Visited a country-kitchen dealer yesterday. They want a floor-standing pine base cabinet: one full-width drawer above a two-door cupboard, open on top, delivered assembled. Their fitters supply the worktop. About 300 a year.

It joins a run of existing units, which fixes some sizes: 1200 mm wide, 920 mm high to the worktop's underside, face 620 mm from the wall. Each neighbour ends in a plain 50 mm pine upright, worktop to floor, and has a 100 mm high drawer front flush with it. Ours must match. Only handles may stand out, by 35 mm at most.

What they need:
- Loads: 20 kg in the drawer, 25 kg on the cupboard's upper level, 40 kg on its floor, 80 kg on top including the worktop.
- The drawer opens at least 400 mm, and one hand at either end must be enough.
- The cupboard takes 250 mm high pots on both levels, and trays 800 mm wide, lying flat.
- It must not tip when somebody leans on the full, open drawer with 20 kg. Walls are masonry, or studs at 400 mm centres.
- A mop head 80 mm high goes under the front.
- Two people carry it upstairs: 50 kg at most.
- The worktop, 28 mm or thicker, is laid first and then fixed from below, with a screwdriver up to 40 mm across and 250 mm long.
- These kitchens go from dry winter heating to steam. Fronts must keep opening and wide boards must not split.
- Moving fittings must be replaceable from the ordinary hardware trade.

Aim for a works cost under £240, fittings included. Our shop is a small pine joinery. It has no metalworking, and its router cuts a board from one face at a time, so every wide board turned over costs labour.

## Design

**What the loads and the seasons ask**

I design a quarter or so above the brief: 250 N in the drawer, 300 N on the shelf, 500 N on the cupboard floor and 1000 N on top. I add two abuse cases: 50 N hung on an open door's handle, and 100 N from both doors pushed shut together.

The seasons matter as much. I allow pine 1.1% movement across the grain in a year and almost none along it. A 598 mm deep side then moves 6.6 mm, so grain direction is a layout decision.

**A frame that matches the neighbours**

The 50 mm uprights and flush fronts call for a face frame with the drawer and doors set inside it. Solid ends 50 mm thick would also show the right edge, but they would weigh far too much. Instead each 20 mm side carries a 50 x 22 stile on its front edge. Sides and stiles both stand on the floor.

The 50 kg limit sets the board thickness. About 0.076 m³ of pine at 500 kg/m³ is 38 kg; plywood and fittings bring it to about 45 kg. Rustic 30 mm boards for sides, floor and shelf would add about 11 kg and miss the limit. I use 20 mm, and 22 mm for the shelf.

The bottom rail is 40 mm high with its underside 95 mm above the floor, so the mop passes.

**One opening for wide trays**

A 50 mm centre post would give the doors something to close on, but leaves two openings of 525 mm. An 800 mm tray needs the post gone. The doors therefore close on a small block under the middle rail. With both open, more than 1000 mm stays clear between the hinges.

The shelf lies 305 mm above the cupboard floor. Above it there is 304 mm to the middle rail, or 274 mm under the door stop. Its pins can move two 32 mm steps up or down.

**A drawer 1.1 m wide that one hand can pull**

Wooden runners are cheap, but a handle sits 273 mm off centre. With the drawer half out, 225 mm is still guided, and it jams once friction reaches 225 / (2 x 273) = 0.41. Pine on pine can come close to that. Runners also hold poorly at 400 mm out.

I choose bought three-rail ball slides, 45 x 450 mm, with 450 mm of travel. The drawer's inside is 422 mm deep, so all of it comes clear of the frame.

The slides must sit flush with the stiles' inner edges, 30 mm in from the sides. A 29 mm pine packer on three plastic shims, nominally 1 mm thick, fills that space. The slide accepts 12.7 to 13.5 mm a side, a narrow window for a wooden case. The shims, 0 to 2 mm, are therefore chosen after measuring case and drawer, and set about 13.2 mm. Each packer's grain crosses the side's, so its two front screws are fixed and its rear screw runs in a slot.

**Doors that stay free in steam**

A solid slab door 545 mm wide would swell 6 mm, twice its side gap. A frame with a loose panel confines that movement. The panel is 423.5 mm wide and moves 4.7 mm; it has 5 mm of play in grooves 12 mm deep, and foam pads keep it centred. Gaps are 3 mm beside the doors, where the stiles swell, 5 mm between them, where the swelling of both doors adds up, and 2 mm above and below, where the stiles' length hardly changes.

Plain butt hinges would suit the style but cannot be adjusted afterwards. I use concealed 35 mm cup hinges that open 95 degrees, screwed to 30 mm blocks behind the stiles.

**Getting the worktop on, and holding the cabinet back**

The top rail lies flat, 110 x 25 mm, with five countersunk holes 88 mm behind the front. The middle rail is only 60 mm deep, so a 40 mm screwdriver passes it with 8 mm to spare once the drawer is out. Its 250 mm length has 760 mm down to the cupboard floor.

The bare top rail is weak: 250 N spread along it bends it about 3 mm, more than half of the 5 mm gap above the drawer front. It relies on the worktop screwed to it. Together I estimate 1.4 to 2.5 mm under the full load.

For tipping, 250 N of contents, the drawer's weight and a 200 N lean turn the cabinet forward with about 157 N m. With the doors open too, its own weight holds back about 93 N m. The remaining 64 N m, at the wall screws' height of 0.844 m, is 76 N. Two 5 x 70 screws through the back rail take it. They are 800 mm apart, so if one finds a stud, so does the other. If both miss, the fitter needs cavity plugs, at 38 N each.

**Making it in a pine joinery**

Sides, cupboard floor, shelf and door panels are edge-glued pine. The sides' housings, grooves and inner holes are all routed from the inner face, 8 mm deep at most for housings and grooves. The shelf is cut only underneath. Dowel holes in edges and ends are drilled separately.

Rails and stiles are planed strip. The cost aim settles the case's joints: 8 x 30 dowels need only drilled holes, while tenons need shaping as well as mortises. Door frames use one 6.35 mm groove for both panel and tenon. Panels get a coved border that runs out into a flat 6 mm tongue. Packers, hinge blocks and the door stop are 29 or 30 mm thick, more than any board or rail here, so they need a thicker stock of their own.

The back and drawer bottom are 6 mm plywood, sawn to plain rectangles. Solid pine there would push against its grooves. All pine and plywood parts are sanded and waxed, with glue faces left bare.

Slides, hinges, shelf pins, handles, dowels, shims, foam pads, washers and screws are bought. The handles are die-cast bows with screws at 96 mm centres.

**Order of assembly**

1. Dowel each stile to its side; add packers, hinge blocks and shelf pins.
2. Dowel the bottom rail to the cupboard floor.
3. Glue floor, back and rails into one end, then close with the other and check the diagonals.
4. Fit the door stop and tilt in the shelf.
5. Glue up the doors round their loose panels, waxed beforehand, and the drawer round its bottom.
6. Sand and wax.
7. Measure, shim the packers, fit handles, slides and hinges, hang the doors and run the drawer in.
8. On site, with the drawer out, drive the wall screws and then the worktop screws.

**Check against the brief**

The model doesn't yet have the stronger slides called for under tipping: it still has the 45 kg ones.

- Size and matching faces: met. 1200 x 920 mm, face at 620 mm, stiles 50 mm, drawer front 100 mm; handles stand out 25.5 mm.
- Drawer load: met on paper. Contents and drawer are 30 kg; I derate the 45 kg slides to about 34 kg for this width.
- Shelf and floor loads: met, with about 1.4 mm and 1.7 mm of sag at my higher loads. The shelf's four 20 kg pins share about 37 kg.
- Worktop load: not yet shown for the long term, and to be tested with a 28 mm top. At my upper estimate of 2.5 mm of sag, a 3 mm gap above the drawer front would keep only 0.5 mm. The front's top edge is 78 mm above the slides' centre and may rise 78 x 1.1% = 0.9 mm in damp air, so the two together, 3.4 mm, could make it rub. The gap is therefore 5 mm, which leaves 1.6 mm. Creep can add 60% to the sag over the years, 1.5 mm, and more in a chipboard top. The lasting sag has to be worked out before release, and the gap widened or the top rail thickened to suit.
- Drawer travel: met, 450 mm. One-handed pull: to be tested, since springs inside the slides set the force.
- Pots and trays: met, 274 mm at the lowest place and over 1000 mm wide.
- Tipping: met only with the wall screws in, and the slides don't meet the lean. A 20 kg lean on a full drawer exceeds the slides' derated load and may damage them, or drop the drawer on somebody's feet. The lean acts at the front, about twice as far out as the contents, so slides that carry 30 + 2 x 20 = 70 kg at this width must replace them before release. With the same derating, that is a rating of 70 x 45 / 34 = 93 kg. Their thickness, screw holes and release have to be taken from a maker's drawing, and the packers worked out from those, with a narrower drawer if the slides are thicker.
- Mop: met, 95 mm.
- Mass: about 45 kg as drawn, under the 50. The stronger slides will add to it, so the first cabinet has to be weighed with them in.
- Worktop fixing: met at the front. The rear edge only rests on the back rail; brackets there are left to the fitter, which the dealer has yet to agree to.
- Seasons: met on paper, and to be tested. If the timber takes up its whole 1.1%, the doors and hinge blocks swell about 3.2 mm towards the middle. That would close a 3 mm gap, and the hinge screws would have to be reset. The gap between the doors is therefore 5 mm, which leaves 1.8 mm. Wide boards are free to move: sides and floor swell in step, the door panels float and the shelf lies loose.
- Replaceable fittings: met for hinges, handles and pins, by standard bores and centres. The stronger slides have still to be found in the ordinary trade.
- Cost: not costed. Timber, labour and fittings, with the stronger slides, must be priced against the £240 before release. Dowelled joints, a plywood back and bought fittings serve it; seven thicknesses of pine work against it.

One more point stays open: the doors meet a stop only at the top, so a knee against a lower corner can twist a door inwards. They need a second stop on the cupboard floor, low enough for trays to slide over.

design.py (build123d, millimetres) builds the pieces and their assembly, and ends with product, the parts list, where each made piece names the folder of its shop programs. Its other words: bodies: what moves as one, the first standing still; joins: how the copies of a body hold; joints: a tree, each at 0 in the pose drawn; after: joints that move first; holds_by: the pair that keeps a setting, or hand, or load; flexible: thin and springy; stops: copies that meet at the end of a range; loops: pins that close a linkage; order: each copy with the way it comes from, and how far; show: about six seconds of the product at work; stands: false if it is held, hung or bolted down; mounted: what a wall, door or bench holds; carries: the load of its use; yearly: how many are made in a year; spec: the ratings, loads, sizes and flows of such a product; turn: leaves its place by turning. Part 1 of 2:

FILE: design.py
"""Pine kitchen base cabinet: one full-width drawer above two raised-panel doors, open on top for a worktop."""
import math

from build123d import *


# Case and face frame
WIDTH, DEPTH, HEIGHT = 1200, 620, 920
# Sides, bottom, shelf and door panels are edge-glued from strips; each is drawn as one board
BOARD = 20  # sides, bottom, back rail and fronts
FRAME = 22  # stiles, middle and bottom rails, and shelf
STILE_W, TOP_RAIL_W, TOP_RAIL_T, BOTTOM_RAIL_H, TOE = 50, 110, 25, 40, 95
MIDDLE_RAIL_W = 60  # narrow, so that a screwdriver passes behind it up to the worktop screws
STILE_R, SEAM = 3, 1  # the stile's outer edges: rounded in front, chamfered against the side
RELIEF_D, RELIEF_IN = 6, 2  # clears the corner of each flat rail's notch for the square stile
FRONT_H = 100
GAP, SIDE_GAP = 2, 3  # below the fronts and above the doors; beside them, where the stiles swell
MEET_GAP = 5  # between the doors, where the swelling of both adds up
TOP_GAP = 5  # above the drawer front, which swells, and where the top rail sags with a loaded worktop
BACK_RAIL_H = 100
WALL_SCREW, WALL_HOLES = (5, 70), [(-400, 24), (400, 24)]  # into studs or plugs, so that leaning on the open drawer cannot tip the cabinet
WORKTOP_HOLES = [(240 * k, 88) for k in range(-2, 3)]  # for 5 mm screws up into the worktop, driven with the drawer taken out
OPENING, INSIDE, SIDE_W = WIDTH - 2 * STILE_W, WIDTH - 2 * BOARD, DEPTH - FRAME
SILL = TOE + BOTTOM_RAIL_H
MIDDLE_TOP = HEIGHT - TOP_RAIL_T - TOP_GAP - FRONT_H - GAP
LINTEL = MIDDLE_TOP - FRAME

# Housings, grooves and dowels
FIT, PLY, END_PLAY = 0.2, 6, 0.5
GROOVE_W, GROOVE_D = 6.35, 8
BACK_LIP = 7
BACK_Y = DEPTH - BOARD + BACK_LIP
BACK_GROOVE_TOP = HEIGHT - BACK_RAIL_H + GROOVE_D
HOUSED_L = INSIDE + 2 * (GROOVE_D - END_PLAY)  # bottom and back
BACK_H = BACK_GROOVE_TOP - SILL + GROOVE_D - 2 * END_PLAY
DOWEL_D, DOWEL_L, FLUTES, FLUTE_R, FACE_BORE, EDGE_BORE = 8, 30, 16, 0.4, 12, 20
STILE_DOWELS = [HEIGHT / 2 + 270 * (k - 1.5) for k in range(4)]
RAIL_LEVELS = [HEIGHT - TOP_RAIL_T / 2, MIDDLE_TOP - FRAME / 2]
TOP_DOWELS, MIDDLE_DOWELS = [52, 84], [42]
BOTTOM_RAIL_DOWELS = [BOARD / 2, BOTTOM_RAIL_H - BOARD / 2]
BOTTOM_DOWELS = [300 * (k - 1.5) for k in range(4)]
BACK_RAIL_DOWELS = [32, 80]

# Shelf on four standard 5 mm pins with a 12 x 14 ledge
PIN_D, PIN_IN, PIN_BORE = 5, 8, 10
LEDGE_W, LEDGE_L, LEDGE_T, LEDGE_UP, LEDGE_H, LEDGE_R = 12, 14, 2, 4.5, 14, 3
SEAT_W, SEAT_L, SEAT_D = 16, 20, 5  # notches in the shelf's underside sit over the ledges, so that it cannot be drawn forward
PIN_PITCH, PIN_INSET, PIN_STEPS = 32, 50, range(-2, 3)
SHELF_L, SHELF_W, SHELF_Y, SHELF_Z = INSIDE - 2, 470, 130, 440
SEATS = [PIN_INSET, SHELF_W - PIN_INSET]
PIN_ROWS, PIN_Z = [SHELF_Y + v for v in SEATS], SHELF_Z + SEAT_D - LEDGE_UP

# Screws (diameter, length), and the blocks that bring the fittings flush with the stiles
BLOCK_SCREW, BLOCK_CLEAR, BLOCK_PILOT = (5, 45), 5.5, 3
SLIDE_SCREW, SLIDE_CLEAR, SLIDE_PILOT = (4, 16), 4.5, 2.5
HINGE_SCREW, HINGE_CLEAR, HINGE_PILOT = (3.5, 16), 4.2, 2.2
HEAD_PROUD = 0.75  # of their heads, above the fitting's steel
PILOT_DEPTH, DRAWER_PILOT_DEPTH = 16, 15
BLOCK_T = STILE_W - BOARD
BLOCK_L, BLOCK_W, STOP_W, BLOCK_HOLES = 140, 70, 30, [-35, 35]
PACKER_H, PACKER_HOLES = 48, [70, 140]
PACKER_SLOT, SLOT_TRAVEL = 385, 10  # the slot lets the side swell and shrink
SHIM_T, SHIM_W, SHIM_SLOT = 1, 40, 6  # behind the packers; chosen from 0 to 2 in steps of 0.5, to give each drawer its slide space
PACKER_T = BLOCK_T - SHIM_T

# Three-rail ball-bearing slide 45 x 450, with that size's 12.7 thickness and screw holes
SLIDE_L, SLIDE_T, STEEL = 450, 12.7, 1.2
SLIDE_SPACE = 13.2  # as shimmed; the drawer rail's mounting tabs take up 12.7 to 13.5 as the wood swells and shrinks
BALL, BALL_PLAY, BALL_Z = 4.5, 0.05, 7.6
CABINET_RAIL_H, MIDDLE_RAIL_H, DRAWER_RAIL_H = 45, 35, 25
CABINET_LIP, MIDDLE_LIP, DRAWER_RAIL_LIP = 11, 11.3, 5.2
MIDDLE_START, MIDDLE_WEB = 10, 3.4
CABINET_HOLES, DRAWER_HOLES = [37, 229, 421], [35, 225, 415]
GUIDE_L, GUIDE_T = 26, 5.5
RIB_START, RIB_L, RIB_W, RIB_H = 28, 412, 12, 1.5
CAGE_L, OUTER_CAGE, INNER_CAGE, LEVER_L, LEVER_W, LUG, LUG_Y, TAB_TOP = 190, 240, 30, 50, 10, 4, 10, 10
WINDOWS, WINDOW, SET_SLOT = [50, 108, 222, 414], (36, 10), 16
SLIDE_Z = MIDDLE_TOP + PACKER_H / 2
STAGE = SLIDE_L / 2  # each of the two stages gives half of the stroke
DRAWER_OUT, MIDDLE_OUT = 312, 178

# Drawer
FRONT_L, FRONT_CORNER, FRONT_R, FRONT_DROP = OPENING - 2 * SIDE_GAP, 5, 3, 2
DRAWER_T, DRAWER_H, DRAWER_L, DRAWER_ROOM = 18, 94, 450, 422
DRAWER_INSIDE = OPENING - 2 * SLIDE_SPACE - 2 * DRAWER_T
DRAWER_Y, DRAWER_Z = BOARD - DRAWER_OUT, MIDDLE_TOP + GAP + FRONT_DROP
DRAWER_LIP, DRAWER_DOWELS = 8, [32, 76]
TRAY_L, TRAY_W = (size + 2 * (GROOVE_D - END_PLAY) for size in (DRAWER_INSIDE, DRAWER_ROOM))

# Doors
DOOR_W, DOOR_H = (OPENING - 2 * SIDE_GAP - MEET_GAP) / 2, LINTEL - SILL - 2 * GAP
DOOR_FRAME, DOOR_CORNER, DOOR_R = 70, 3, 2
DOOR_LIP, BORDER, COVE_R = 8, 24, 30  # the panel's border lies DOOR_LIP below its field
TENON, TONGUE, PANEL_PLAY = 12, 6, 2.5  # the panel floats in the tenons' groove
SPACER, SPACERS = (20, 3.5, 6), [-160, 160]  # foam pads at their free size; squeezed, they keep the panel centred
DOOR_X, DOOR_Z = (DOOR_W + MEET_GAP) / 2, (SILL + LINTEL) / 2
LIGHT_W, LIGHT_H = DOOR_W - 2 * DOOR_FRAME, DOOR_H - 2 * DOOR_FRAME
PANEL_W, PANEL_H = LIGHT_W + 2 * (TENON - PANEL_PLAY), LIGHT_H + 2 * (TENON - END_PLAY)
TENON_T, PANEL_T = GROOVE_W - FIT, DOOR_LIP + TONGUE
COVE_W = math.sqrt(COVE_R**2 - (COVE_R - DOOR_LIP) ** 2)

# Concealed clip-on hinge with the standard 35 cup and a plate on the 37 / 32 system; a 6 rim gives an inset door its 3 gap
CUP_D, CUP_PLAY, CUP_DEPTH, CUP_BORE, CUP_RIM, CUP_FLOOR = 35, 0.5, 11.5, 12.5, 6, 0.8
CUP_HOLES, CUP_HOLES_IN, PLATE_HOLES, PLATE_Y = [-24, 24], 6, [-16, 16], 37
FLANGE, PLATE, BRIDGE, ARM, ARM_TOP, ARM_SCREWS = (62, 13), (46, 14), (38, 11.6, 12), (46, 14), 15, [-6, 14]
WELL_L, WELL_STEP = 30, 13
# Its two links: the pin in the arm, the pin in the cup (behind the door's back, in from the stile), and the link's bow
LINKS = {"outer": ((-7.5, 38.5), (-8.5, 19.5), 1.5), "inner": ((8, 30), (-0.5, 14), 7)}
LINK_W, LINK_T, EYE_R, PIVOT_R, NOSE_R = BRIDGE[1] - FIT, 1.6, 1.8, 1, 2.2
SWING = 115  # of the door on the outer link, which turns back by 20: the door opens 95 degrees, where the two links meet
HINGE_INSET = 85
HINGES = [HINGE_INSET - DOOR_H / 2, DOOR_H / 2 - HINGE_INSET]
CUP_Y = CUP_RIM + CUP_D / 2

# Bow handle on the standard 96 centres
HANDLE_L, HANDLE_HOLES, FOOT_L, FOOT_W = 130, [-48, 48], 25, 19
HANDLE_SCREW, HANDLE_CLEAR, HANDLE_THREAD = (4, 30), 4.5, 10.5
WASHER_D, WASHER_BORE, WASHER_T = 12, 4.3, 1  # keeps the screw's head from sinking into the pine
FOOT = [(0, 0, 8), (2.5, 0.3, 8), (5, 1.6, 7), (6.5, 3.5, 5.5)]  # height, inset, corner radius
BOW = [(0, 21.5, 0, 15, 8), (7.5, 21.4, 1, 14.8, 8), (15, 21.2, 2, 14, 7.8), (22.5, 20.9, 3, 12.8, 7.6), (30, 20.4, 6, 11.2, 7.3),
       (37.5, 19, 20, 9.3, 7), (43, 15, 48, 8.3, 7.5), (47, 9.3, 65, 10, 9.5), (49.5, 2.8, 78, 15, 14)]  # along, out, slope, width, thickness
DRAWER_HANDLES = [-FRONT_L / 4, FRONT_L / 4]

# Holes that the pieces share with their programs, as (x, y) on each piece's face
SIDE_DOWELS = [(y, z) for z, row in zip(RAIL_LEVELS, (TOP_DOWELS, MIDDLE_DOWELS)) for y in row] + [(DEPTH - BOARD / 2, HEIGHT - BACK_RAIL_H + v) for v in BACK_RAIL_DOWELS]
PACKER_PILOTS = [(FRAME + u, SLIDE_Z) for u in [*PACKER_HOLES, PACKER_SLOT]]
SIDE_PILOTS = PACKER_PILOTS + [(FRAME + BLOCK_W / 2, DOOR_Z + z + v) for z in HINGES for v in BLOCK_HOLES]
SIDE_PINS = [(y, PIN_Z + k * PIN_PITCH) for y in PIN_ROWS for k in PIN_STEPS]
STILE_EDGE_DOWELS = [TOE + v for v in BOTTOM_RAIL_DOWELS] + RAIL_LEVELS
TOP_END_DOWELS, MIDDLE_END_DOWELS = ([(OPENING / 2, FRAME / 2)] + [(INSIDE / 2, y) for y in row] for row in (TOP_DOWELS, MIDDLE_DOWELS))
RELIEFS = [(s * (OPENING / 2 + RELIEF_IN), FRAME - RELIEF_IN) for s in (-1, 1)]
STOP_PILOTS = [(x, BOARD + STOP_W / 2) for x in BLOCK_HOLES]
PLATE_PILOTS = [(BOARD + PLATE_Y - FRAME - BLOCK_W / 2, v) for v in PLATE_HOLES]
CUP_PILOTS = [(x + u, CUP_Y + CUP_HOLES_IN) for x in HINGES for u in CUP_HOLES]
FRONT_DOWELS = [(s * (DRAWER_INSIDE + DRAWER_T) / 2, v) for s in (-1, 1) for v in DRAWER_DOWELS]
FRONT_HOLES = [(x + u, FRONT_H / 2 - FRONT_DROP) for x in DRAWER_HANDLES for u in HANDLE_HOLES]
DRAWER_PILOTS = [(FRAME - BOARD + u, SLIDE_Z - DRAWER_Z) for u in DRAWER_HOLES]

LEFT, RIGHT = HANDS = (-1, 1)
LOW, MID, HIGH = Align.MIN, Align.CENTER, Align.MAX


def at(point, z_dir, x_dir=None):
    return Location(Plane(point, x_dir=x_dir, z_dir=z_dir))


def bore(points, d, depth, face=(0, 0, 1)):
    """Holes in the face that looks along `face`."""
    with Locations(*[at(p, face) for p in points]):
        Hole(d / 2, depth)


def groove(corner, length, width, depth, align=(MID, LOW, HIGH)):
    with Locations(corner):
        Box(length, width, depth, align=align, mode=Mode.SUBTRACT)


# Wooden pieces lie flat, with their upper face on z = 0.

def make_side(hand):
    with BuildPart() as side:
        with Locations((FRAME, 0)):
            Box(SIDE_W, HEIGHT, BOARD, align=(LOW, LOW, HIGH))
        groove((FRAME + SIDE_W / 2, SILL - BOARD), SIDE_W, BOARD + FIT, GROOVE_D)
        with BuildSketch():
            with Locations((BACK_Y + GROOVE_W / 2, (SILL + BACK_GROOVE_TOP) / 2)):
                SlotCenterToCenter(BACK_GROOVE_TOP - SILL, GROOVE_W, rotation=90)
        extrude(amount=-GROOVE_D, mode=Mode.SUBTRACT)
        bore(SIDE_DOWELS, DOWEL_D, FACE_BORE)
        bore(SIDE_PILOTS, BLOCK_PILOT, PILOT_DEPTH)
        bore(SIDE_PINS, PIN_D, PIN_BORE)
        bore([(FRAME, z, -BOARD / 2) for z in STILE_DOWELS], DOWEL_D, EDGE_BORE, (-1, 0, 0))
    return side.part if hand == LEFT else mirror(side.part, Plane.XZ)


def make_stile(hand):
    with BuildPart() as stile:
        Box(HEIGHT, STILE_W, FRAME, align=(LOW, LOW, HIGH))
        outer = stile.edges().filter_by(Axis.X).group_by(Axis.Y)[-1].sort_by(Axis.Z)
        fillet(outer[0], STILE_R)
        chamfer(outer[-1], SEAM)
        bore([(z, STILE_W - BOARD / 2) for z in STILE_DOWELS], DOWEL_D, FACE_BORE)
        bore([(z, 0, -FRAME / 2) for z in STILE_EDGE_DOWELS], DOWEL_D, FACE_BORE, (0, -1, 0))
    return stile.part if hand == RIGHT else mirror(stile.part, Plane.XZ)


def flat_rail(width, thickness, end_dowels):
    with BuildPart() as rail:
        with BuildSketch():
            Rectangle(OPENING, FRAME, align=(MID, LOW))
            with Locations((0, FRAME)):
                Rectangle(INSIDE, width - FRAME, align=(MID, LOW))
        extrude(amount=-thickness)
        bore(RELIEFS, RELIEF_D, thickness)
        for s in HANDS:
            bore([(s * x, y, -thickness / 2) for x, y in end_dowels], DOWEL_D, EDGE_BORE, (s, 0, 0))
    return rail.part


def make_top_rail():
    with BuildPart() as rail:
        add(flat_rail(TOP_RAIL_W, TOP_RAIL_T, TOP_END_DOWELS))
        with Locations(*[at((x, y, -TOP_RAIL_T), (0, 0, -1)) for x, y in WORKTOP_HOLES]):
            CounterSinkHole(BLOCK_CLEAR / 2, BLOCK_SCREW[0], counter_sink_angle=90)
    return rail.part


def make_middle_rail():
    with BuildPart() as rail:
        add(flat_rail(MIDDLE_RAIL_W, FRAME, MIDDLE_END_DOWELS))  # laid flat like the top rail
        bore([(x, y, -FRAME) for x, y in STOP_PILOTS], BLOCK_PILOT, PILOT_DEPTH, (0, 0, -1))
    return rail.part


def make_bottom_rail():
    with BuildPart() as rail:
        Box(OPENING, BOTTOM_RAIL_H, FRAME, align=(MID, LOW, HIGH))
        bore([(x, BOTTOM_RAIL_H - BOARD / 2, -FRAME) for x in BOTTOM_DOWELS], DOWEL_D, FACE_BORE, (0, 0, -1))
        for s in HANDS:
            bore([(s * OPENING / 2, v, -FRAME / 2) for v in BOTTOM_RAIL_DOWELS], DOWEL_D, EDGE_BORE, (s, 0, 0))
    return rail.part


def make_back_rail():
    with BuildPart() as rail:
        Box(INSIDE, BACK_RAIL_H, BOARD, align=(MID, LOW, HIGH))
        groove((0, 0, -BACK_LIP), INSIDE, GROOVE_D, GROOVE_W)
        with Locations(*WALL_HOLES):
            CounterSinkHole(BLOCK_CLEAR / 2, WALL_SCREW[0], counter_sink_angle=90)
        for s in HANDS:
            bore([(s * INSIDE / 2, v, -BOARD / 2) for v in BACK_RAIL_DOWELS], DOWEL_D, EDGE_BORE, (s, 0, 0))
    return rail.part


def make_bottom():
    with BuildPart() as bottom:
        Box(HOUSED_L, SIDE_W, BOARD, align=(MID, LOW, HIGH))
        groove((0, BACK_Y - FRAME), HOUSED_L, GROOVE_W, GROOVE_D)
        bore([(x, 0, -BOARD / 2) for x in BOTTOM_DOWELS], DOWEL_D, EDGE_BORE, (0, -1, 0))
    return bottom.part


def make_back():
    with BuildPart() as back:
        Box(HOUSED_L, BACK_H, PLY, align=(MID, LOW, HIGH))
    return back.part


def make_shelf():
    with BuildPart() as shelf:
        Box(SHELF_L, SHELF_W, FRAME, align=(MID, LOW, HIGH))
        with BuildSketch(Plane.XY.offset(-FRAME)):
            with Locations(*[(s * SHELF_L / 2, v) for s in HANDS for v in SEATS]):
                SlotOverall(2 * SEAT_L, SEAT_W)
        extrude(amount=SEAT_D, mode=Mode.SUBTRACT)
    return shelf.part


def make_packer():
    with BuildPart() as packer:
        Box(SLIDE_L, PACKER_H, PACKER_T, align=(LOW, MID, HIGH))
        with Locations(*[(u, 0) for u in PACKER_HOLES]):
            CounterSinkHole(BLOCK_CLEAR / 2, BLOCK_SCREW[0], counter_sink_angle=90)
        for width, depth, taper in ((GROOVE_W, PACKER_T, 0), (2 * BLOCK_SCREW[0], BLOCK_SCREW[0] / 2, 45)):
            with BuildSketch():
                with Locations((PACKER_SLOT, 0)):
                    SlotCenterToCenter(SLOT_TRAVEL, width)
            extrude(amount=-depth, taper=taper, mode=Mode.SUBTRACT)
        bore([(u, 0) for u in CABINET_HOLES], SLIDE_PILOT, PILOT_DEPTH)
    return packer.part


def make_hinge_block():
    with BuildPart() as block:
        Box(BLOCK_W, BLOCK_L, BLOCK_T, align=(MID, MID, HIGH))
        with Locations(*[(0, v) for v in BLOCK_HOLES]):
            CounterSinkHole(BLOCK_CLEAR / 2, BLOCK_SCREW[0], counter_sink_angle=90)
        bore(PLATE_PILOTS, HINGE_PILOT, PILOT_DEPTH)
    return block.part


def make_door_stop():
    with BuildPart() as stop:
        Box(BLOCK_L, STOP_W, BLOCK_T, align=(MID, MID, HIGH))
        with Locations(*[(u, 0) for u in BLOCK_HOLES]):
            CounterSinkHole(BLOCK_CLEAR / 2, BLOCK_SCREW[0], counter_sink_angle=90)
    return stop.part


def make_drawer_front():
    with BuildPart() as front:
        with BuildSketch():
            with Locations((0, -FRONT_DROP)):
                RectangleRounded(FRONT_L, FRONT_H, FRONT_CORNER, align=(MID, LOW))
        extrude(amount=-BOARD)
        fillet(front.edges().group_by(Axis.Z)[-1], FRONT_R)
        with BuildSketch(Plane.XY.offset(-BOARD)):
            with Locations((0, DRAWER_LIP + GROOVE_W / 2)):
                SlotCenterToCenter(DRAWER_INSIDE + 2 * GROOVE_D, GROOVE_W)
        extrude(amount=GROOVE_D, mode=Mode.SUBTRACT)
        bore([(x, v, -BOARD) for x, v in FRONT_DOWELS], DOWEL_D, FACE_BORE, (0, 0, -1))
        bore(FRONT_HOLES, HANDLE_CLEAR, BOARD)
    return front.part


def make_drawer_side(hand):
    with BuildPart() as side:
        Box(DRAWER_L, DRAWER_H, DRAWER_T, align=(LOW, LOW, HIGH))
        groove((DRAWER_L / 2, DRAWER_LIP), DRAWER_L, GROOVE_W, GROOVE_D)
        bore([(DRAWER_ROOM + DRAWER_T / 2, v) for v in DRAWER_DOWELS], DOWEL_D, FACE_BORE)
        bore([(0, v, -DRAWER_T / 2) for v in DRAWER_DOWELS], DOWEL_D, EDGE_BORE, (-1, 0, 0))
        bore([(u, v, -DRAWER_T) for u, v in DRAWER_PILOTS], SLIDE_PILOT, DRAWER_PILOT_DEPTH, (0, 0, -1))
    return side.part if hand == LEFT else mirror(side.part, Plane.XZ)


def make_drawer_back():
    with BuildPart() as back:
        Box(DRAWER_INSIDE, DRAWER_H, DRAWER_T, align=(MID, LOW, HIGH))
        groove((0, DRAWER_LIP), DRAWER_INSIDE, GROOVE_W, GROOVE_D)
        for s in HANDS:
            bore([(s * DRAWER_INSIDE / 2, v, -DRAWER_T / 2) for v in DRAWER_DOWELS], DOWEL_D, EDGE_BORE, (s, 0, 0))
    return back.part


def make_drawer_bottom():
    with BuildPart() as bottom:
        Box(TRAY_L, TRAY_W, PLY, align=(MID, MID, HIGH))
    return bottom.part


def door_stile():
    with BuildPart() as stile:
        with BuildSketch() as plan:
            Rectangle(DOOR_H, DOOR_FRAME, align=(MID, LOW))
            fillet(plan.vertices().group_by(Axis.Y)[0], DOOR_CORNER)
        extrude(amount=-BOARD)
        fillet(stile.edges().group_by(Axis.Z)[-1].sort_by(Axis.Y)[:-1], DOOR_R)
        groove((0, DOOR_FRAME - TENON, -DOOR_LIP), DOOR_H, TENON, GROOVE_W)
    return stile.part


def make_hinge_stile():
    with BuildPart() as stile:
        add(door_stile())
        bore([(x, CUP_Y, -BOARD) for x in HINGES], CUP_D, CUP_BORE, (0, 0, -1))
        bore([(x, y, -BOARD) for x, y in CUP_PILOTS], HINGE_PILOT, PILOT_DEPTH, (0, 0, -1))
    return stile.part


def make_handle_stile():
    with BuildPart() as stile:
        add(door_stile())
        bore([(u, DOOR_FRAME / 2) for u in HANDLE_HOLES], HANDLE_CLEAR, BOARD)
    return stile.part


def make_door_rail():
    with BuildPart() as rail:
        Box(LIGHT_W, DOOR_FRAME, BOARD, align=(MID, LOW, HIGH))
        fillet(rail.edges().group_by(Axis.Z)[-1].sort_by(Axis.Y)[0], DOOR_R)
        with Locations((0, 0, -DOOR_LIP)):
            Box(LIGHT_W + 2 * (TENON - END_PLAY), DOOR_FRAME, TENON_T, align=(MID, LOW, HIGH))
        groove((0, DOOR_FRAME - TENON, -DOOR_LIP), DOOR_W, TENON, GROOVE_W)
    return rail.part

def make_door_panel():
    with BuildPart() as panel:
        Box(PANEL_W, PANEL_H, PANEL_T, align=(MID, MID, HIGH))
        for plane, light in ((Plane.XZ, LIGHT_W), (Plane.YZ, LIGHT_H)):
            with BuildSketch(plane):  # a cove that runs out into the tongue
                with Locations((light / 2 - BORDER + COVE_W, COVE_R - DOOR_LIP)):
                    Circle(COVE_R)
                    Rectangle(DOOR_FRAME, 2 * COVE_R, align=(LOW, MID))
                mirror(about=Plane.YZ)
            extrude(amount=DOOR_H, both=True, mode=Mode.SUBTRACT)
    return panel.part

# Bought parts

def make_handle():
    rows = [(-x, z, -slope, w, t) for x, z, slope, w, t in BOW[:0:-1]] + BOW
    with BuildPart() as handle:
        for x, z, slope, w, t in rows:
            with BuildSketch(Plane(Location((x, 0, z), (0, 90 + slope, 0)))):
                Ellipse(t / 2, w / 2)
        loft()
        for s in HANDS:
            for z, inset, r in FOOT:
                with BuildSketch(Plane((s * (HANDLE_L - FOOT_L) / 2, 0, z))):
                    RectangleRounded(FOOT_L - 2 * inset, FOOT_W - 2 * inset, r)
            loft()
        bore([(u, 0) for u in HANDLE_HOLES], HANDLE_SCREW[0], HANDLE_THREAD, (0, 0, -1))
    return handle.part


def fitting_holes(points, clear, screw, face=(0, 0, 1)):
    with Locations(*[at(p, face) for p in points]):
        CounterSinkHole(clear / 2, screw[0] - HEAD_PROUD, 2 * STEEL, 90)


def channel(height, web, lip, start, end):
    """A rolled rail along x: its web's outer face lies at z = web, its flanges end at z = lip."""
    with BuildPart() as rail:
        with BuildSketch(Plane.YZ.offset(start)) as section:
            with Locations((0, (web + lip) / 2)):
                Rectangle(height, abs(lip - web))
            fillet(section.vertices().group_by(Axis.Y)[0 if web < lip else -1], STEEL)
            with Locations((0, (web + lip) / 2 + math.copysign(STEEL, lip - web))):
                Rectangle(height - 2 * STEEL, abs(lip - web), mode=Mode.SUBTRACT)
        extrude(amount=end - start)
    return rail.part


def ball_rows(outer, inner, start, length, play=0.0, mode=Mode.ADD):
    """The two caged rows between an outer and an inner rail, as bars, or their tracks"""
    with Locations(*[at((start, s * (outer + inner - 2 * STEEL) / 4, BALL_Z), (1, 0, 0)) for s in HANDS]):
        Cylinder(BALL / 2 + play, length, align=(MID, MID, LOW), mode=mode)


def make_cabinet_rail():
    with BuildPart() as rail:
        add(channel(CABINET_RAIL_H, 0, CABINET_LIP, 0, SLIDE_L))
        ball_rows(CABINET_RAIL_H, MIDDLE_RAIL_H, 0, SLIDE_L, BALL_PLAY, Mode.SUBTRACT)
        with Locations((SLIDE_L, 0)):
            Box(STEEL, DRAWER_RAIL_H, TAB_TOP, align=(HIGH, MID, LOW))  # stop, shut
        with Locations(*[(MIDDLE_START, s * LUG_Y) for s in HANDS]):
            Box(LUG, LUG, MIDDLE_WEB - 0.4, align=(HIGH, MID, LOW))  # stops, open
        fitting_holes([(u, 0, STEEL) for u in CABINET_HOLES], SLIDE_CLEAR, SLIDE_SCREW)
    return rail.part


def make_middle_slide_rail():
    with BuildPart() as rail:
        add(channel(MIDDLE_RAIL_H, MIDDLE_WEB, MIDDLE_LIP, MIDDLE_START, SLIDE_L - STEEL))
        ball_rows(CABINET_RAIL_H, MIDDLE_RAIL_H, OUTER_CAGE, CAGE_L)
        ball_rows(MIDDLE_RAIL_H, DRAWER_RAIL_H, INNER_CAGE, CAGE_L)
        with Locations((SLIDE_L - STEEL, 0, MIDDLE_WEB)):
            Box(STEEL, DRAWER_RAIL_H, TAB_TOP - MIDDLE_WEB, align=(HIGH, MID, LOW))  # the drawer rail's stop, shut
        with Locations(*[(MIDDLE_START + STAGE, s * LUG_Y, MIDDLE_WEB) for s in HANDS]):
            Box(LUG, LUG, MIDDLE_WEB - STEEL - 0.4, align=(LOW, MID, HIGH))  # lugs that meet the cabinet rail's stops
        with Locations((RIB_START + RIB_L / 2, 0, MIDDLE_WEB)):  # pressed rib
            Box(RIB_L, RIB_W + 2 * STEEL, RIB_H + STEEL, align=(MID, MID, LOW))
            Box(RIB_L - 2 * STEEL, RIB_W, RIB_H, align=(MID, MID, LOW), mode=Mode.SUBTRACT)
        with BuildSketch():  # windows for the screwdriver, and the slit that holds the guide
            with Locations(*[(u, 0) for u in WINDOWS]):
                RectangleRounded(*WINDOW, 1.5)
            with Locations((MIDDLE_START + 6, 0)):
                Polygon((0, 0), (5, -5), (5, -11), (9, -11), (9, -4), (5, 0), (9, 4), (9, 11), (5, 11), (5, 5), align=None)
        extrude(amount=MIDDLE_WEB + RIB_H + STEEL, mode=Mode.SUBTRACT)
    return rail.part


def make_slide_guide():
    with BuildPart() as guide:
        with BuildSketch(Plane.XY.offset(MIDDLE_WEB + STEEL)) as plan:
            Rectangle(GUIDE_L, DRAWER_RAIL_H - 3, align=(LOW, MID))
            chamfer(plan.vertices().group_by(Axis.X)[0], 5)
        extrude(amount=GUIDE_T)
    return guide.part


def make_drawer_rail():
    with BuildPart() as rail:
        add(channel(DRAWER_RAIL_H, SLIDE_T, DRAWER_RAIL_LIP, 0, SLIDE_L - 2 * STEEL))
        ball_rows(MIDDLE_RAIL_H, DRAWER_RAIL_H, 0, SLIDE_L, BALL_PLAY, Mode.SUBTRACT)
        with Locations(*[(u, 0, SLIDE_T) for u in DRAWER_HOLES]):  # mounting tabs, as sprung out against the drawer
            Box(14, 12, SLIDE_SPACE - SLIDE_T, align=(MID, MID, LOW))
        fitting_holes([(u, 0, SLIDE_T - STEEL) for u in DRAWER_HOLES], SLIDE_CLEAR, SLIDE_SCREW, (0, 0, -1))
        with BuildSketch(Plane.XY.offset(SLIDE_T)):  # slots to set the drawer's height
            with Locations(*[(u + SET_SLOT, 0) for u in DRAWER_HOLES]):
                SlotOverall(10, SLIDE_CLEAR, rotation=90)
        extrude(amount=-STEEL, mode=Mode.SUBTRACT)
    return rail.part


def make_slide_lever():
    """Springs over the guide as the drawer goes in, and meets it when the drawer is fully out."""
    tip, root = GUIDE_L + STAGE, SLIDE_T - STEEL
    with BuildPart() as lever:
        with BuildSketch(Plane.XZ):
            back = [(tip, BALL_Z + STEEL), (tip + LEVER_L - 12, root), (tip + LEVER_L, root)]
            Polygon(*[(x, z - STEEL) for x, z in back], *back[::-1], align=None)
        extrude(amount=LEVER_W / 2, both=True)
    return lever.part


def make_hinge_plate():
    """Seats on z = 0, with the door's back on x = 0; the arm clips onto its bridge."""
    with BuildPart() as plate:
        with BuildSketch():
            with Locations((PLATE_Y, 0)):
                SlotOverall(*PLATE, rotation=90)
        extrude(amount=STEEL)
        with Locations((PLATE_Y, 0)):
            Box(*BRIDGE, align=(MID, MID, LOW))
        fitting_holes([(PLATE_Y, v, STEEL) for v in PLATE_HOLES], HINGE_CLEAR, HINGE_SCREW)
    return plate.part


def pivots(points, r, length, mode=Mode.ADD):
    with Locations(*[at((x, 0, z), (0, 1, 0)) for x, z in points]):
        Cylinder(r, length, mode=mode)


def make_hinge_arm():  # the closing spring and the clip inside it are left out
    (nose_x, nose_z), (heel_x, heel_z) = eyes = [link[0] for link in LINKS.values()]
    front, top = PLATE_Y - ARM[0] / 2, nose_z + NOSE_R
    with BuildPart() as arm:
        with BuildSketch(Plane.XZ):  # cranked out over the door's edge, and forward into the cup
            Polygon((front, STEEL), (front + ARM[0], STEEL), (front + ARM[0], ARM_TOP), (front + 12, ARM_TOP), (front, top), (nose_x, top),
                    (nose_x, nose_z - NOSE_R), (heel_x, heel_z - 3), (front, heel_z - 6), align=None)
            with Locations(eyes[0]):
                Circle(NOSE_R)
        extrude(amount=ARM[1] / 2, both=True)
        with Locations((PLATE_Y - BRIDGE[0] / 2, 0)):
            Box(ARM[0], *BRIDGE[1:], align=(LOW, MID, LOW), mode=Mode.SUBTRACT)
        with Locations((front - STEEL, 0)):  # room for the links between its cheeks
            Box(WELL_L, BRIDGE[1], top - STEEL, align=(HIGH, MID, LOW), mode=Mode.SUBTRACT)
        pivots(eyes[:1], NOSE_R + 1, BRIDGE[1], Mode.SUBTRACT)
        pivots(eyes, PIVOT_R, ARM[1])
        with Locations(*[(PLATE_Y + u, 0, ARM_TOP) for u in ARM_SCREWS]):  # screws that set the door's gap and depth
            Cylinder(3.2, 2)
    return arm.part


def make_hinge_link(which):
    *eyes, bow = LINKS[which]
    with BuildPart() as link:
        with BuildSketch(Plane.XZ):
            with BuildLine(mode=Mode.PRIVATE):
                path = SagittaArc(*eyes, -bow)
            SlotArc(path, LINK_T)
            with Locations(*eyes):
                Circle(EYE_R)
                Circle(PIVOT_R + 0.03, mode=Mode.SUBTRACT)
        extrude(amount=LINK_W / 2, both=True)
    return link.part


def make_hinge_cup():
    middle = SIDE_GAP + CUP_Y
    with BuildPart() as cup:
        with BuildSketch(Plane.YZ):
            with Locations((0, middle)):
                Circle(CUP_D / 2 + STEEL)
            with Locations((0, middle + CUP_HOLES_IN)):
                SlotOverall(*FLANGE)
        extrude(amount=STEEL)
        fitting_holes([(STEEL, v, middle + CUP_HOLES_IN) for v in CUP_HOLES], HINGE_CLEAR, HINGE_SCREW, (1, 0, 0))
        with Locations(at((-CUP_DEPTH, 0, middle), (1, 0, 0))):
            Cylinder((CUP_D - CUP_PLAY) / 2, CUP_DEPTH, align=(MID, MID, LOW))
        with Locations((CUP_FLOOR - CUP_DEPTH, 0, middle + WELL_L / 2)):  # the well: narrow for the links, wide for the arm
            Box(CUP_BORE, BRIDGE[1], WELL_L, align=(LOW, MID, HIGH), mode=Mode.SUBTRACT)
            Box(CUP_BORE, ARM[1] + 1, WELL_L - WELL_STEP, align=(LOW, MID, HIGH), mode=Mode.SUBTRACT)
        pivots([link[1] for link in LINKS.values()], PIVOT_R, ARM[1])
    return cup.part


def make_spacer():
    with BuildPart() as spacer:
        Box(*SPACER, align=(MID, LOW, HIGH))
    return spacer.part


def make_dowel():
    with BuildPart() as dowel:
        with BuildSketch():
            Circle(DOWEL_D / 2)
            with PolarLocations(DOWEL_D / 2, FLUTES, start_angle=180 / FLUTES):
                Circle(FLUTE_R, mode=Mode.SUBTRACT)
        extrude(amount=DOWEL_L / 2, both=True)
        with BuildPart(mode=Mode.INTERSECT) as rod:  # chamfers the ends
            Cylinder(DOWEL_D / 2 + 1, DOWEL_L)
            chamfer(rod.edges().filter_by(GeomType.CIRCLE), 2)
    return dowel.part


def make_washer():
    with BuildPart() as washer:
        Cylinder(WASHER_D / 2, WASHER_T, align=(MID, MID, LOW))
        Hole(WASHER_BORE / 2)
    return washer.part


def make_shelf_pin():
    """Seats on z = 0; the shelf lies on its ledge, toward +y."""
    under, foot = LEDGE_UP - LEDGE_T, LEDGE_UP - LEDGE_H
    with BuildPart() as pin:
        with BuildSketch(Plane.YZ):
            Polygon((LEDGE_UP, 0), (LEDGE_UP, LEDGE_L), (under, LEDGE_L), (under, LEDGE_T), (foot, LEDGE_T), (foot, 0), align=None)
        extrude(amount=LEDGE_W / 2, both=True)
        fillet(pin.edges().filter_by(Axis.Y).group_by(Axis.Z)[-1] + pin.edges().filter_by(Axis.Z).group_by(Axis.Y)[0], LEDGE_R)
        with BuildSketch(Plane.YZ):  # rib
            Polygon((under, LEDGE_T), (under, LEDGE_L - 1.5), (foot + 1.5, LEDGE_T), align=None)
        extrude(amount=LEDGE_T / 2, both=True)
        Cylinder(PIN_D / 2, PIN_IN, align=(MID, MID, HIGH))
        chamfer(pin.edges().sort_by(Axis.Z)[0], 0.5)
    return pin.part


def make_shim():
    """Hangs on a packer's screw, with its slot toward -y."""
    with BuildPart() as shim:
        with BuildSketch():
            RectangleRounded(SHIM_W, SHIM_W, 3)
            SlotCenterPoint((0, -SHIM_W / 2), (0, 0), SHIM_SLOT, mode=Mode.SUBTRACT)
        extrude(amount=SHIM_T)
    return shim.part


def make_wood_screw(d, length):
    with BuildPart() as screw:
        with BuildSketch(Plane.XZ):
            Polygon((0, 0), (0, -length), (d / 25, -length), (d / 2, 1.2 * d - length), (d / 2, -d / 2), (d, 0), align=None)
        revolve(axis=Axis.Z)
        for turn in (0, 90):
            Box(d, d / 5, d / 2, rotation=(0, 0, turn), mode=Mode.SUBTRACT)
    return screw.part


def make_handle_screw(d, length):
    with BuildPart() as screw:
        Cylinder(d, 3.1, align=(MID, MID, LOW))
        fillet(screw.edges().sort_by(Axis.Z)[-1], 1.7)
        Cylinder(d / 2, length, align=(MID, MID, HIGH))
    return screw.part


# Places

def facing(x, y, z):
    return at((x, y, z), (0, -1, 0), (1, 0, 0))


def wall(hand, across, y, z):
    """On an upright face that looks inward, with x running back."""
    return at((hand * across / 2, y, z), (-hand, 0, 0), (0, 1, 0))


def upright(hand, y, z):
    """On a side's inner face, with y running up."""
    return wall(hand, INSIDE, y, z) * Rot(Z=90 + 90 * hand)


def member(hand, turn):
    """A door's stile or rail: the hinge stile at 90, the handle stile at 270, the rails at 0 and 180."""
    door = facing(hand * DOOR_X, 0, DOOR_Z) * Rot(Z=90 - 90 * hand)
    return door * Rot(Z=turn) * Pos(Y=-(DOOR_W if turn % 180 else DOOR_H) / 2)


NAME = {LEFT: "Left", RIGHT: "Right"}
HEAD = STEEL + HEAD_PROUD
OVER = Rot(X=180)
drawer_front = facing(0, -DRAWER_OUT, DRAWER_Z)
back_rail = facing(0, DEPTH - BOARD, HEIGHT - BACK_RAIL_H)
door_stop = Pos(0, BOARD + STOP_W / 2, LINTEL - BLOCK_T) * OVER
hinges = [(h, member(h, 90) * at((x, -SIDE_GAP, -BOARD), (0, 1, 0), (0, 0, -1))) for h in HANDS for x in HINGES]
handles = [("drawer", drawer_front * Pos(x, FRONT_H / 2 - FRONT_DROP)) for x in DRAWER_HANDLES] + [(h, member(h, 270) * Pos(Y=DOOR_FRAME / 2)) for h in HANDS]
handle_screws = [(tag, place * Pos(u, 0, -BOARD) * OVER) for tag, place in handles for u in HANDLE_HOLES]
blocks = [(h, wall(h, OPENING, FRAME + BLOCK_W / 2, DOOR_Z + z)) for h in HANDS for z in HINGES]
spacers = [((h, turn), member(h, turn) * Pos(x, DOOR_FRAME - TENON, -DOOR_LIP)) for h in HANDS for turn in (90, 270) for x in SPACERS]
pins = [(h, upright(h, y, PIN_Z)) for h in HANDS for y in PIN_ROWS]
shims = [(h, upright(h, y, z)) for h in HANDS for y, z in PACKER_PILOTS]
wall_screws = [("wall", back_rail * Pos(x, v)) for x, v in WALL_HOLES]
block_screws = [(h, wall(h, OPENING, y, z)) for h in HANDS for y, z in SIDE_PILOTS] + [("stop", door_stop * Pos(u)) for u in BLOCK_HOLES]
slide_screws = [
    *[(("cabinet", h), wall(h, OPENING, FRAME + u, SLIDE_Z) * Pos(Z=HEAD)) for h in HANDS for u in CABINET_HOLES],
    *[(("drawer", h), wall(h, OPENING, DRAWER_Y + u, DRAWER_Z + v) * Pos(Z=SLIDE_T - HEAD) * OVER) for h in HANDS for u, v in DRAWER_PILOTS]]
hinge_screws = [
    *[(("plate", h), place * Pos(PLATE_Y, v, HEAD)) for h, place in hinges for v in PLATE_HOLES],
    *[(("cup", h), member(h, 90) * Pos(x, y, -BOARD - HEAD) * OVER) for h in HANDS for x, y in CUP_PILOTS]]

# Each dowel: the piece whose face it enters, the piece whose edge or end it enters, and its place
dowels = [(("Bottom rail-1", "Bottom-1"), at((x, FRAME, SILL - BOARD / 2), (0, 1, 0))) for x in BOTTOM_DOWELS]
for h in HANDS:
    side, stile, drawer_side = (f"{NAME[h]} {piece}-1" for piece in ("side", "stile", "drawer side"))
    dowels += [((stile, side), at((h * (WIDTH - BOARD) / 2, FRAME, z), (0, 1, 0))) for z in STILE_DOWELS]
    dowels += [((stile, rail), wall(h, OPENING, FRAME / 2, z)) for rail, z in zip(["Bottom rail-1"] * 2 + ["Top rail-1", "Middle rail-1"], STILE_EDGE_DOWELS)]
    dowels += [((side, rail), wall(h, INSIDE, y, z)) for rail, (y, z) in zip(["Top rail-1"] * 2 + ["Middle rail-1"] + ["Back rail-1"] * 2, SIDE_DOWELS)]
    dowels += [((drawer_side, "Drawer back-1"), wall(h, DRAWER_INSIDE, DRAWER_Y + DRAWER_ROOM + DRAWER_T / 2, DRAWER_Z + v)) for v in DRAWER_DOWELS]
    dowels += [(("Drawer front-1", drawer_side), at((h * (DRAWER_INSIDE + DRAWER_T) / 2, DRAWER_Y, DRAWER_Z + v), (0, 1, 0))) for v in DRAWER_DOWELS]


def placed(piece, table, lift=0):
    return [place * Pos(Z=lift) * piece for _, place in table]


def pair(piece, out):
    return [wall(h, OPENING, FRAME - out, SLIDE_Z) * piece for h in HANDS]


if __name__ == "__main__":
    door_rail, door_panel = make_door_rail(), make_door_panel()
    assembly = Compound(children=[
        wall(LEFT, INSIDE, 0, 0) * make_side(LEFT),  # Left side-1
        wall(RIGHT, INSIDE, 0, 0) * make_side(RIGHT),  # Right side-1
        at((-OPENING / 2, FRAME, 0), (0, 1, 0), (0, 0, 1)) * make_stile(LEFT),  # Left stile-1
        at((OPENING / 2, FRAME, 0), (0, 1, 0), (0, 0, 1)) * make_stile(RIGHT),  # Right stile-1
        Pos(Z=HEIGHT) * make_top_rail(),  # Top rail-1
        Pos(Z=MIDDLE_TOP) * make_middle_rail(),  # Middle rail-1
        facing(0, 0, TOE) * make_bottom_rail(),  # Bottom rail-1
        back_rail * make_back_rail(),  # Back rail-1
        Pos(0, FRAME, SILL) * make_bottom(),  # Bottom-1
        facing(0, BACK_Y, SILL - GROOVE_D) * make_back(),  # Back-1
        Pos(0, SHELF_Y, SHELF_Z + FRAME) * make_shelf(),  # Shelf-1
        *pair(make_packer(), 0),  # Packer
        *placed(make_shim(), shims),  # Packer shim
        *placed(make_hinge_block(), blocks),  # Hinge block
        door_stop * make_door_stop(),  # Door stop-1
        drawer_front * make_drawer_front(),  # Drawer front-1
        wall(LEFT, DRAWER_INSIDE, DRAWER_Y, DRAWER_Z) * make_drawer_side(LEFT),  # Left drawer side-1
        wall(RIGHT, DRAWER_INSIDE, DRAWER_Y, DRAWER_Z) * make_drawer_side(RIGHT),  # Right drawer side-1
        facing(0, DRAWER_Y + DRAWER_ROOM, DRAWER_Z) * make_drawer_back(),  # Drawer back-1
        Pos(0, DRAWER_Y + DRAWER_ROOM / 2, DRAWER_Z + DRAWER_LIP + PLY) * make_drawer_bottom(),  # Drawer bottom-1
        *[member(h, 90) * make_hinge_stile() for h in HANDS],  # Hinge stile
        *[member(h, 270) * make_handle_stile() for h in HANDS],  # Handle stile
        *[member(h, turn) * door_rail for h in HANDS for turn in (0, 180)],  # Door rail
        *[facing(h * DOOR_X, 0, DOOR_Z) * door_panel for h in HANDS],  # Door panel
        *placed(make_spacer(), spacers),  # Panel spacer
        *placed(make_handle(), handles),  # Handle
        *pair(make_cabinet_rail(), 0),  # Slide cabinet rail
        *pair(make_middle_slide_rail(), MIDDLE_OUT),  # Slide middle rail
        *pair(make_slide_guide(), MIDDLE_OUT),  # Slide guide
        *pair(make_drawer_rail(), DRAWER_OUT),  # Slide drawer rail
        *pair(make_slide_lever(), DRAWER_OUT),  # Slide lever
        *placed(make_hinge_plate(), hinges),  # Hinge plate
        *placed(make_hinge_arm(), hinges),  # Hinge arm
        *placed(make_hinge_link("outer"), hinges),  # Hinge outer link

        *placed(make_hinge_link("inner"), hinges),  # Hinge inner link
        *placed(make_hinge_cup(), hinges),  # Hinge cup
        *placed(make_shelf_pin(), pins),  # Shelf pin
        *placed(make_dowel(), dowels, (EDGE_BORE - FACE_BORE) / 2),  # Dowel
        *placed(make_wood_screw(*BLOCK_SCREW), block_screws),  # Block screw
        *placed(make_wood_screw(*SLIDE_SCREW), slide_screws),  # Slide screw
        *placed(make_wood_screw(*HINGE_SCREW), hinge_screws),  # Hinge screw
        *placed(make_wood_screw(*WALL_SCREW), wall_screws),  # Wall screw
        *placed(make_washer(), handle_screws),  # Handle washer
        *placed(make_handle_screw(*HANDLE_SCREW), handle_screws, WASHER_T),  # Handle screw
    ])


def copies(kind, table, *tags):
    return [f"{kind}-{n}" for n, (tag, _) in enumerate(table, 1) if tag in tags]

def dowels_in(piece, *others):
    return copies("Dowel", dowels, *[(piece, other) for other in others])


def put(names, way, travel):
    return {"put": names if isinstance(names, list) else [names], "from": way, "travel": travel}


FRONT, BEHIND, BELOW = [0, -1, 0], [0, 1, 0], [0, 0, -1]
RAILS = ["Top rail-1", "Middle rail-1", "Bottom rail-1", "Back rail-1"]
NUMBER = {LEFT: 1, RIGHT: 2}
DRAWER_SIDES = [f"{NAME[h]} drawer side-1" for h in HANDS]


def end_steps(h):
    side, stile, inward = f"{NAME[h]} side-1", f"{NAME[h]} stile-1", [-h, 0, 0]
    return [{"put": [side]}, put(dowels_in(stile, side), FRONT, 40), put(stile, FRONT, 40),
            put([f"Packer-{NUMBER[h]}", *copies("Hinge block", blocks, h)], inward, 60), put(copies("Block screw", block_screws, h), inward, 60),
            put(dowels_in(side, *RAILS) + dowels_in(stile, *RAILS) + copies("Shelf pin", pins, h), inward, 60)]


def handle_steps(tag):
    return [put(copies("Handle", handles, tag), FRONT, 30), *[put(copies(kind, handle_screws, tag), BEHIND, 40) for kind in ("Handle washer", "Handle screw")]]


def door_steps(h):
    n, inward = NUMBER[h], [-h, 0, 0]
    return [{"put": [f"Hinge stile-{n}"]}, put(copies("Panel spacer", spacers, (h, 90)), inward, 30),
            put([f"Door rail-{2 * n - 1}", f"Door rail-{2 * n}"], inward, 30), put(f"Door panel-{n}", inward, 460),
            {"group": f"{NAME[h]} handle stile", "steps": [{"put": [f"Handle stile-{n}"]}, put(copies("Panel spacer", spacers, (h, 270)), [h, 0, 0], 30)]},
            put(f"@{NAME[h]} handle stile", inward, 30), *handle_steps(h),
            put([name for part in ("cup", "outer link", "inner link", "arm") for name in copies(f"Hinge {part}", hinges, h)], BEHIND, 30),
            put(copies("Hinge screw", hinge_screws, ("cup", h)), BEHIND, 30)]


def pivot(h, link, end):
    behind, inward = LINKS[link][end]
    return {"at": [h * (OPENING / 2 - inward), BOARD + behind, DOOR_Z], "axis": [0, 0, h]}


def put_by(steps):
    return [name for step in steps for name in step.get("put") or put_by(step["steps"]) if name[0] != "@"]


drawer_steps = [
    {"put": ["Drawer back-1"]},
    *[step for h, side in zip(HANDS, DRAWER_SIDES) for step in (put(dowels_in(side, "Drawer back-1"), [h, 0, 0], 40), put(side, [h, 0, 0], 40))],
    put("Drawer bottom-1", FRONT, 460), put(dowels_in("Drawer front-1", *DRAWER_SIDES), FRONT, 40), put("Drawer front-1", FRONT, 40), *handle_steps("drawer"),
    *[step for h in HANDS for step in (put([f"Slide {part}-{NUMBER[h]}" for part in ("drawer rail", "lever")], [h, 0, 0], 30),
                                       put(copies("Slide screw", slide_screws, ("drawer", h)), [h, 0, 0], 30))]]

PINE = ["Left side", "Right side", "Left stile", "Right stile", "Top rail", "Middle rail", "Bottom rail", "Back rail", "Bottom", "Shelf", "Packer", "Hinge block",
        "Door stop", "Drawer front", "Left drawer side", "Right drawer side", "Drawer back", "Hinge stile", "Handle stile", "Door rail", "Door panel"]
SHUT = {"left runner": -MIDDLE_OUT, "right runner": -MIDDLE_OUT, "drawer": MIDDLE_OUT - DRAWER_OUT}
OPEN = {joint: place + STAGE for joint, place in SHUT.items()}
WAXED = "#e4ab55 pine"  # honey-tinted wax
SLIDE = {"bought": "ball-bearing drawer slide 45 x 450, full extension, hold-in detent, release lever, 45 kg", "material": "zinc steel", "finish": "zinc steel"}
HINGE = {"bought": "concealed cup hinge 35 mm for 20 mm doors, inset, clip-on, self-closing, 95 deg", "material": "mild steel", "finish": "nickel-plated steel"}

product = {
    "name": "Pine kitchen base cabinet",
    "yearly": 300,
    "pieces": {
        **{name: {"folder": name.lower().replace(" ", "_"), "material": "pine", "finish": WAXED} for name in PINE},
        "Back": {"folder": "back", "material": "plywood", "finish": WAXED},
        "Drawer bottom": {"folder": "drawer_bottom", "material": "plywood", "finish": WAXED},
        "Handle": {"bought": "bow handle, 96 mm centres, M4, die-cast zinc, epoxy painted", "material": "zinc", "finish": "#4a382c paint", "grams": 75,
                   "threads": [{"male": False, "d": HANDLE_SCREW[0], "pitch": 0.7, "from": [u, 0, 0], "to": [u, 0, HANDLE_THREAD]} for u in HANDLE_HOLES]},
        "Slide cabinet rail": {**SLIDE, "grams": 250},
        "Slide middle rail": {**SLIDE, "grams": 230},
        "Slide guide": {**SLIDE, "material": "acetal (POM)", "finish": "black plastic", "grams": 3},
        "Slide drawer rail": {**SLIDE, "grams": 170},
        "Slide lever": {**SLIDE, "material": "acetal (POM)", "finish": "black plastic", "grams": 1, "flexible": True},
        "Panel spacer": {"bought": "self-adhesive foam panel spacer 20 x 6 x 3.5", "material": "foam", "finish": "grey foam", "grams": 0.1},
        "Hinge plate": {**HINGE, "grams": 14},
        "Hinge arm": {**HINGE, "grams": 28},
        **{f"Hinge {link} link": {**HINGE, "grams": 3} for link in LINKS},
        "Hinge cup": {**HINGE, "grams": 19},
        "Shelf pin": {"bought": "shelf support with plate, 5 mm pin, 12 x 14, 20 kg", "material": "zamak", "finish": "nickel", "grams": 6.2},
        "Packer shim": {"bought": "horseshoe packing shim 40 x 40 x 1, from a set of 0.5 to 2 mm", "material": "PP", "finish": "white plastic", "grams": 1.3},
        "Dowel": {"bought": "wood dowel 8 x 30, beech, fluted", "material": "beech", "finish": "beech", "grams": 1.0},
        "Block screw": {"bought": "WOOD {}x{}".format(*BLOCK_SCREW)},
        "Slide screw": {"bought": "WOOD {}x{}".format(*SLIDE_SCREW)},
        "Hinge screw": {"bought": "WOOD {}x{}".format(*HINGE_SCREW)},
        "Wall screw": {"bought": "WOOD {}x{}".format(*WALL_SCREW)},
        "Handle washer": {"bought": "large or penny washer ISO7093 M4, 12 x 1, zinc steel", "material": "mild steel", "finish": "zinc steel", "grams": 0.77},
        "Handle screw": {"bought": "ISO7045 M{}x{}".format(*HANDLE_SCREW)}},
    "bodies": {
        "case": [],
        **{f"{NAME[h].lower()} runner": [f"Slide {part}-{NUMBER[h]}" for part in ("middle rail", "guide")] for h in HANDS},
        "drawer": put_by(drawer_steps),
        **{f"{NAME[h].lower()} {link} links": copies(f"Hinge {link} link", hinges, h) for h in HANDS for link in LINKS},
        **{f"{NAME[h].lower()} door": [name for name in put_by(door_steps(h)) if "arm" not in name and "link" not in name] for h in HANDS}},
    "joins": [
        *[[f"Dowel-{n}", piece, "glue"] for n, (pieces, _) in enumerate(dowels, 1) for piece in pieces],
        *[[*pieces, "glue"] for pieces in dict(dowels)],
        *[[f"{NAME[h]} side-1", piece, "glue"] for h in HANDS for piece in ("Bottom-1", "Back-1")],
        ["Back-1", "Bottom-1", "glue"], ["Back-1", "Back rail-1", "glue"],
        *[["Drawer bottom-1", piece, "glue"] for piece in ("Drawer front-1", "Drawer back-1", *DRAWER_SIDES)],
        *[[f"Door rail-{2 * n - k}", f"{stile} stile-{n}", "glue"] for n in (1, 2) for k in (0, 1) for stile in ("Hinge", "Handle")],
        *[[pad, f"{stile} stile-{NUMBER[h]}", "glue"] for h in HANDS for stile, turn in (("Hinge", 90), ("Handle", 270)) for pad in copies("Panel spacer", spacers, (h, turn))],
        *[["Shelf-1", pin, "rests"] for pin in copies("Shelf pin", pins, *HANDS)]],
    "joints": [
        # The middle rails float: the drawer rides on both and draws them along. Here it hangs on the right one, and "after" keeps the left one in step
        *[{"name": f"{NAME[h].lower()} runner", "type": "slide", "on": "case", "moves": f"{NAME[h].lower()} runner", "axis": FRONT,
           "at": [h * (OPENING / 2 - BALL_Z), FRAME, SLIDE_Z], "range": [SHUT["left runner"], OPEN["left runner"]], "after": after}
          for h, after in ((LEFT, {"drawer": STAGE - DRAWER_OUT}), (RIGHT, {"drawer": SHUT["drawer"], "left runner": SHUT["left runner"]}))],
        # The slides' detent holds the drawer shut, and it pulls right out only while both levers are pressed; the range ends at the levers
        {"name": "drawer", "type": "slide", "on": "right runner", "moves": "drawer", "axis": FRONT,
         "at": [OPENING / 2 - BALL_Z, FRAME, SLIDE_Z], "range": [SHUT["drawer"], OPEN["drawer"]]},
        # Each door hangs on the two pairs of links, which carry it forward as it turns; the hinges' own springs hold it against the stop
        *[{"name": f"{NAME[h].lower()} {link} links", "type": "hinge", "on": "case", "moves": f"{NAME[h].lower()} {link} links", **pivot(h, link, 0)} for h in HANDS for link in LINKS],
        *[{"name": f"{NAME[h].lower()} door", "type": "hinge", "on": f"{NAME[h].lower()} outer links", "moves": f"{NAME[h].lower()} door", **pivot(h, "outer", 1),
           "range": [0, SWING], "holds_by": [f"Hinge {part}-{2 * NUMBER[h]}" for part in ("cup", "outer link")]} for h in HANDS]],
    "loops": [{"between": [f"{NAME[h].lower()} inner links", f"{NAME[h].lower()} door"], **pivot(h, "inner", 1)} for h in HANDS],
    "stops": [
        *[{"joint": f"{NAME[h].lower()} door", "at": 0, "between": [f"Handle stile-{NUMBER[h]}", "Door stop-1"]} for h in HANDS],
        *[{"joint": f"{NAME[h].lower()} door", "at": SWING, "between": [f"Hinge {link} link-{2 * NUMBER[h]}" for link in LINKS]} for h in HANDS],
        *[{"joint": f"{NAME[h].lower()} runner", "at": end["left runner"], "between": [f"Slide {part} rail-{NUMBER[h]}" for part in ("middle", "cabinet")]} for h in HANDS for end in (SHUT, OPEN)],
        {"joint": "drawer", "at": SHUT["drawer"], "between": ["Slide drawer rail-2", "Slide middle rail-2"]},
        {"joint": "drawer", "at": OPEN["drawer"], "between": ["Slide lever-2", "Slide guide-2"]}],
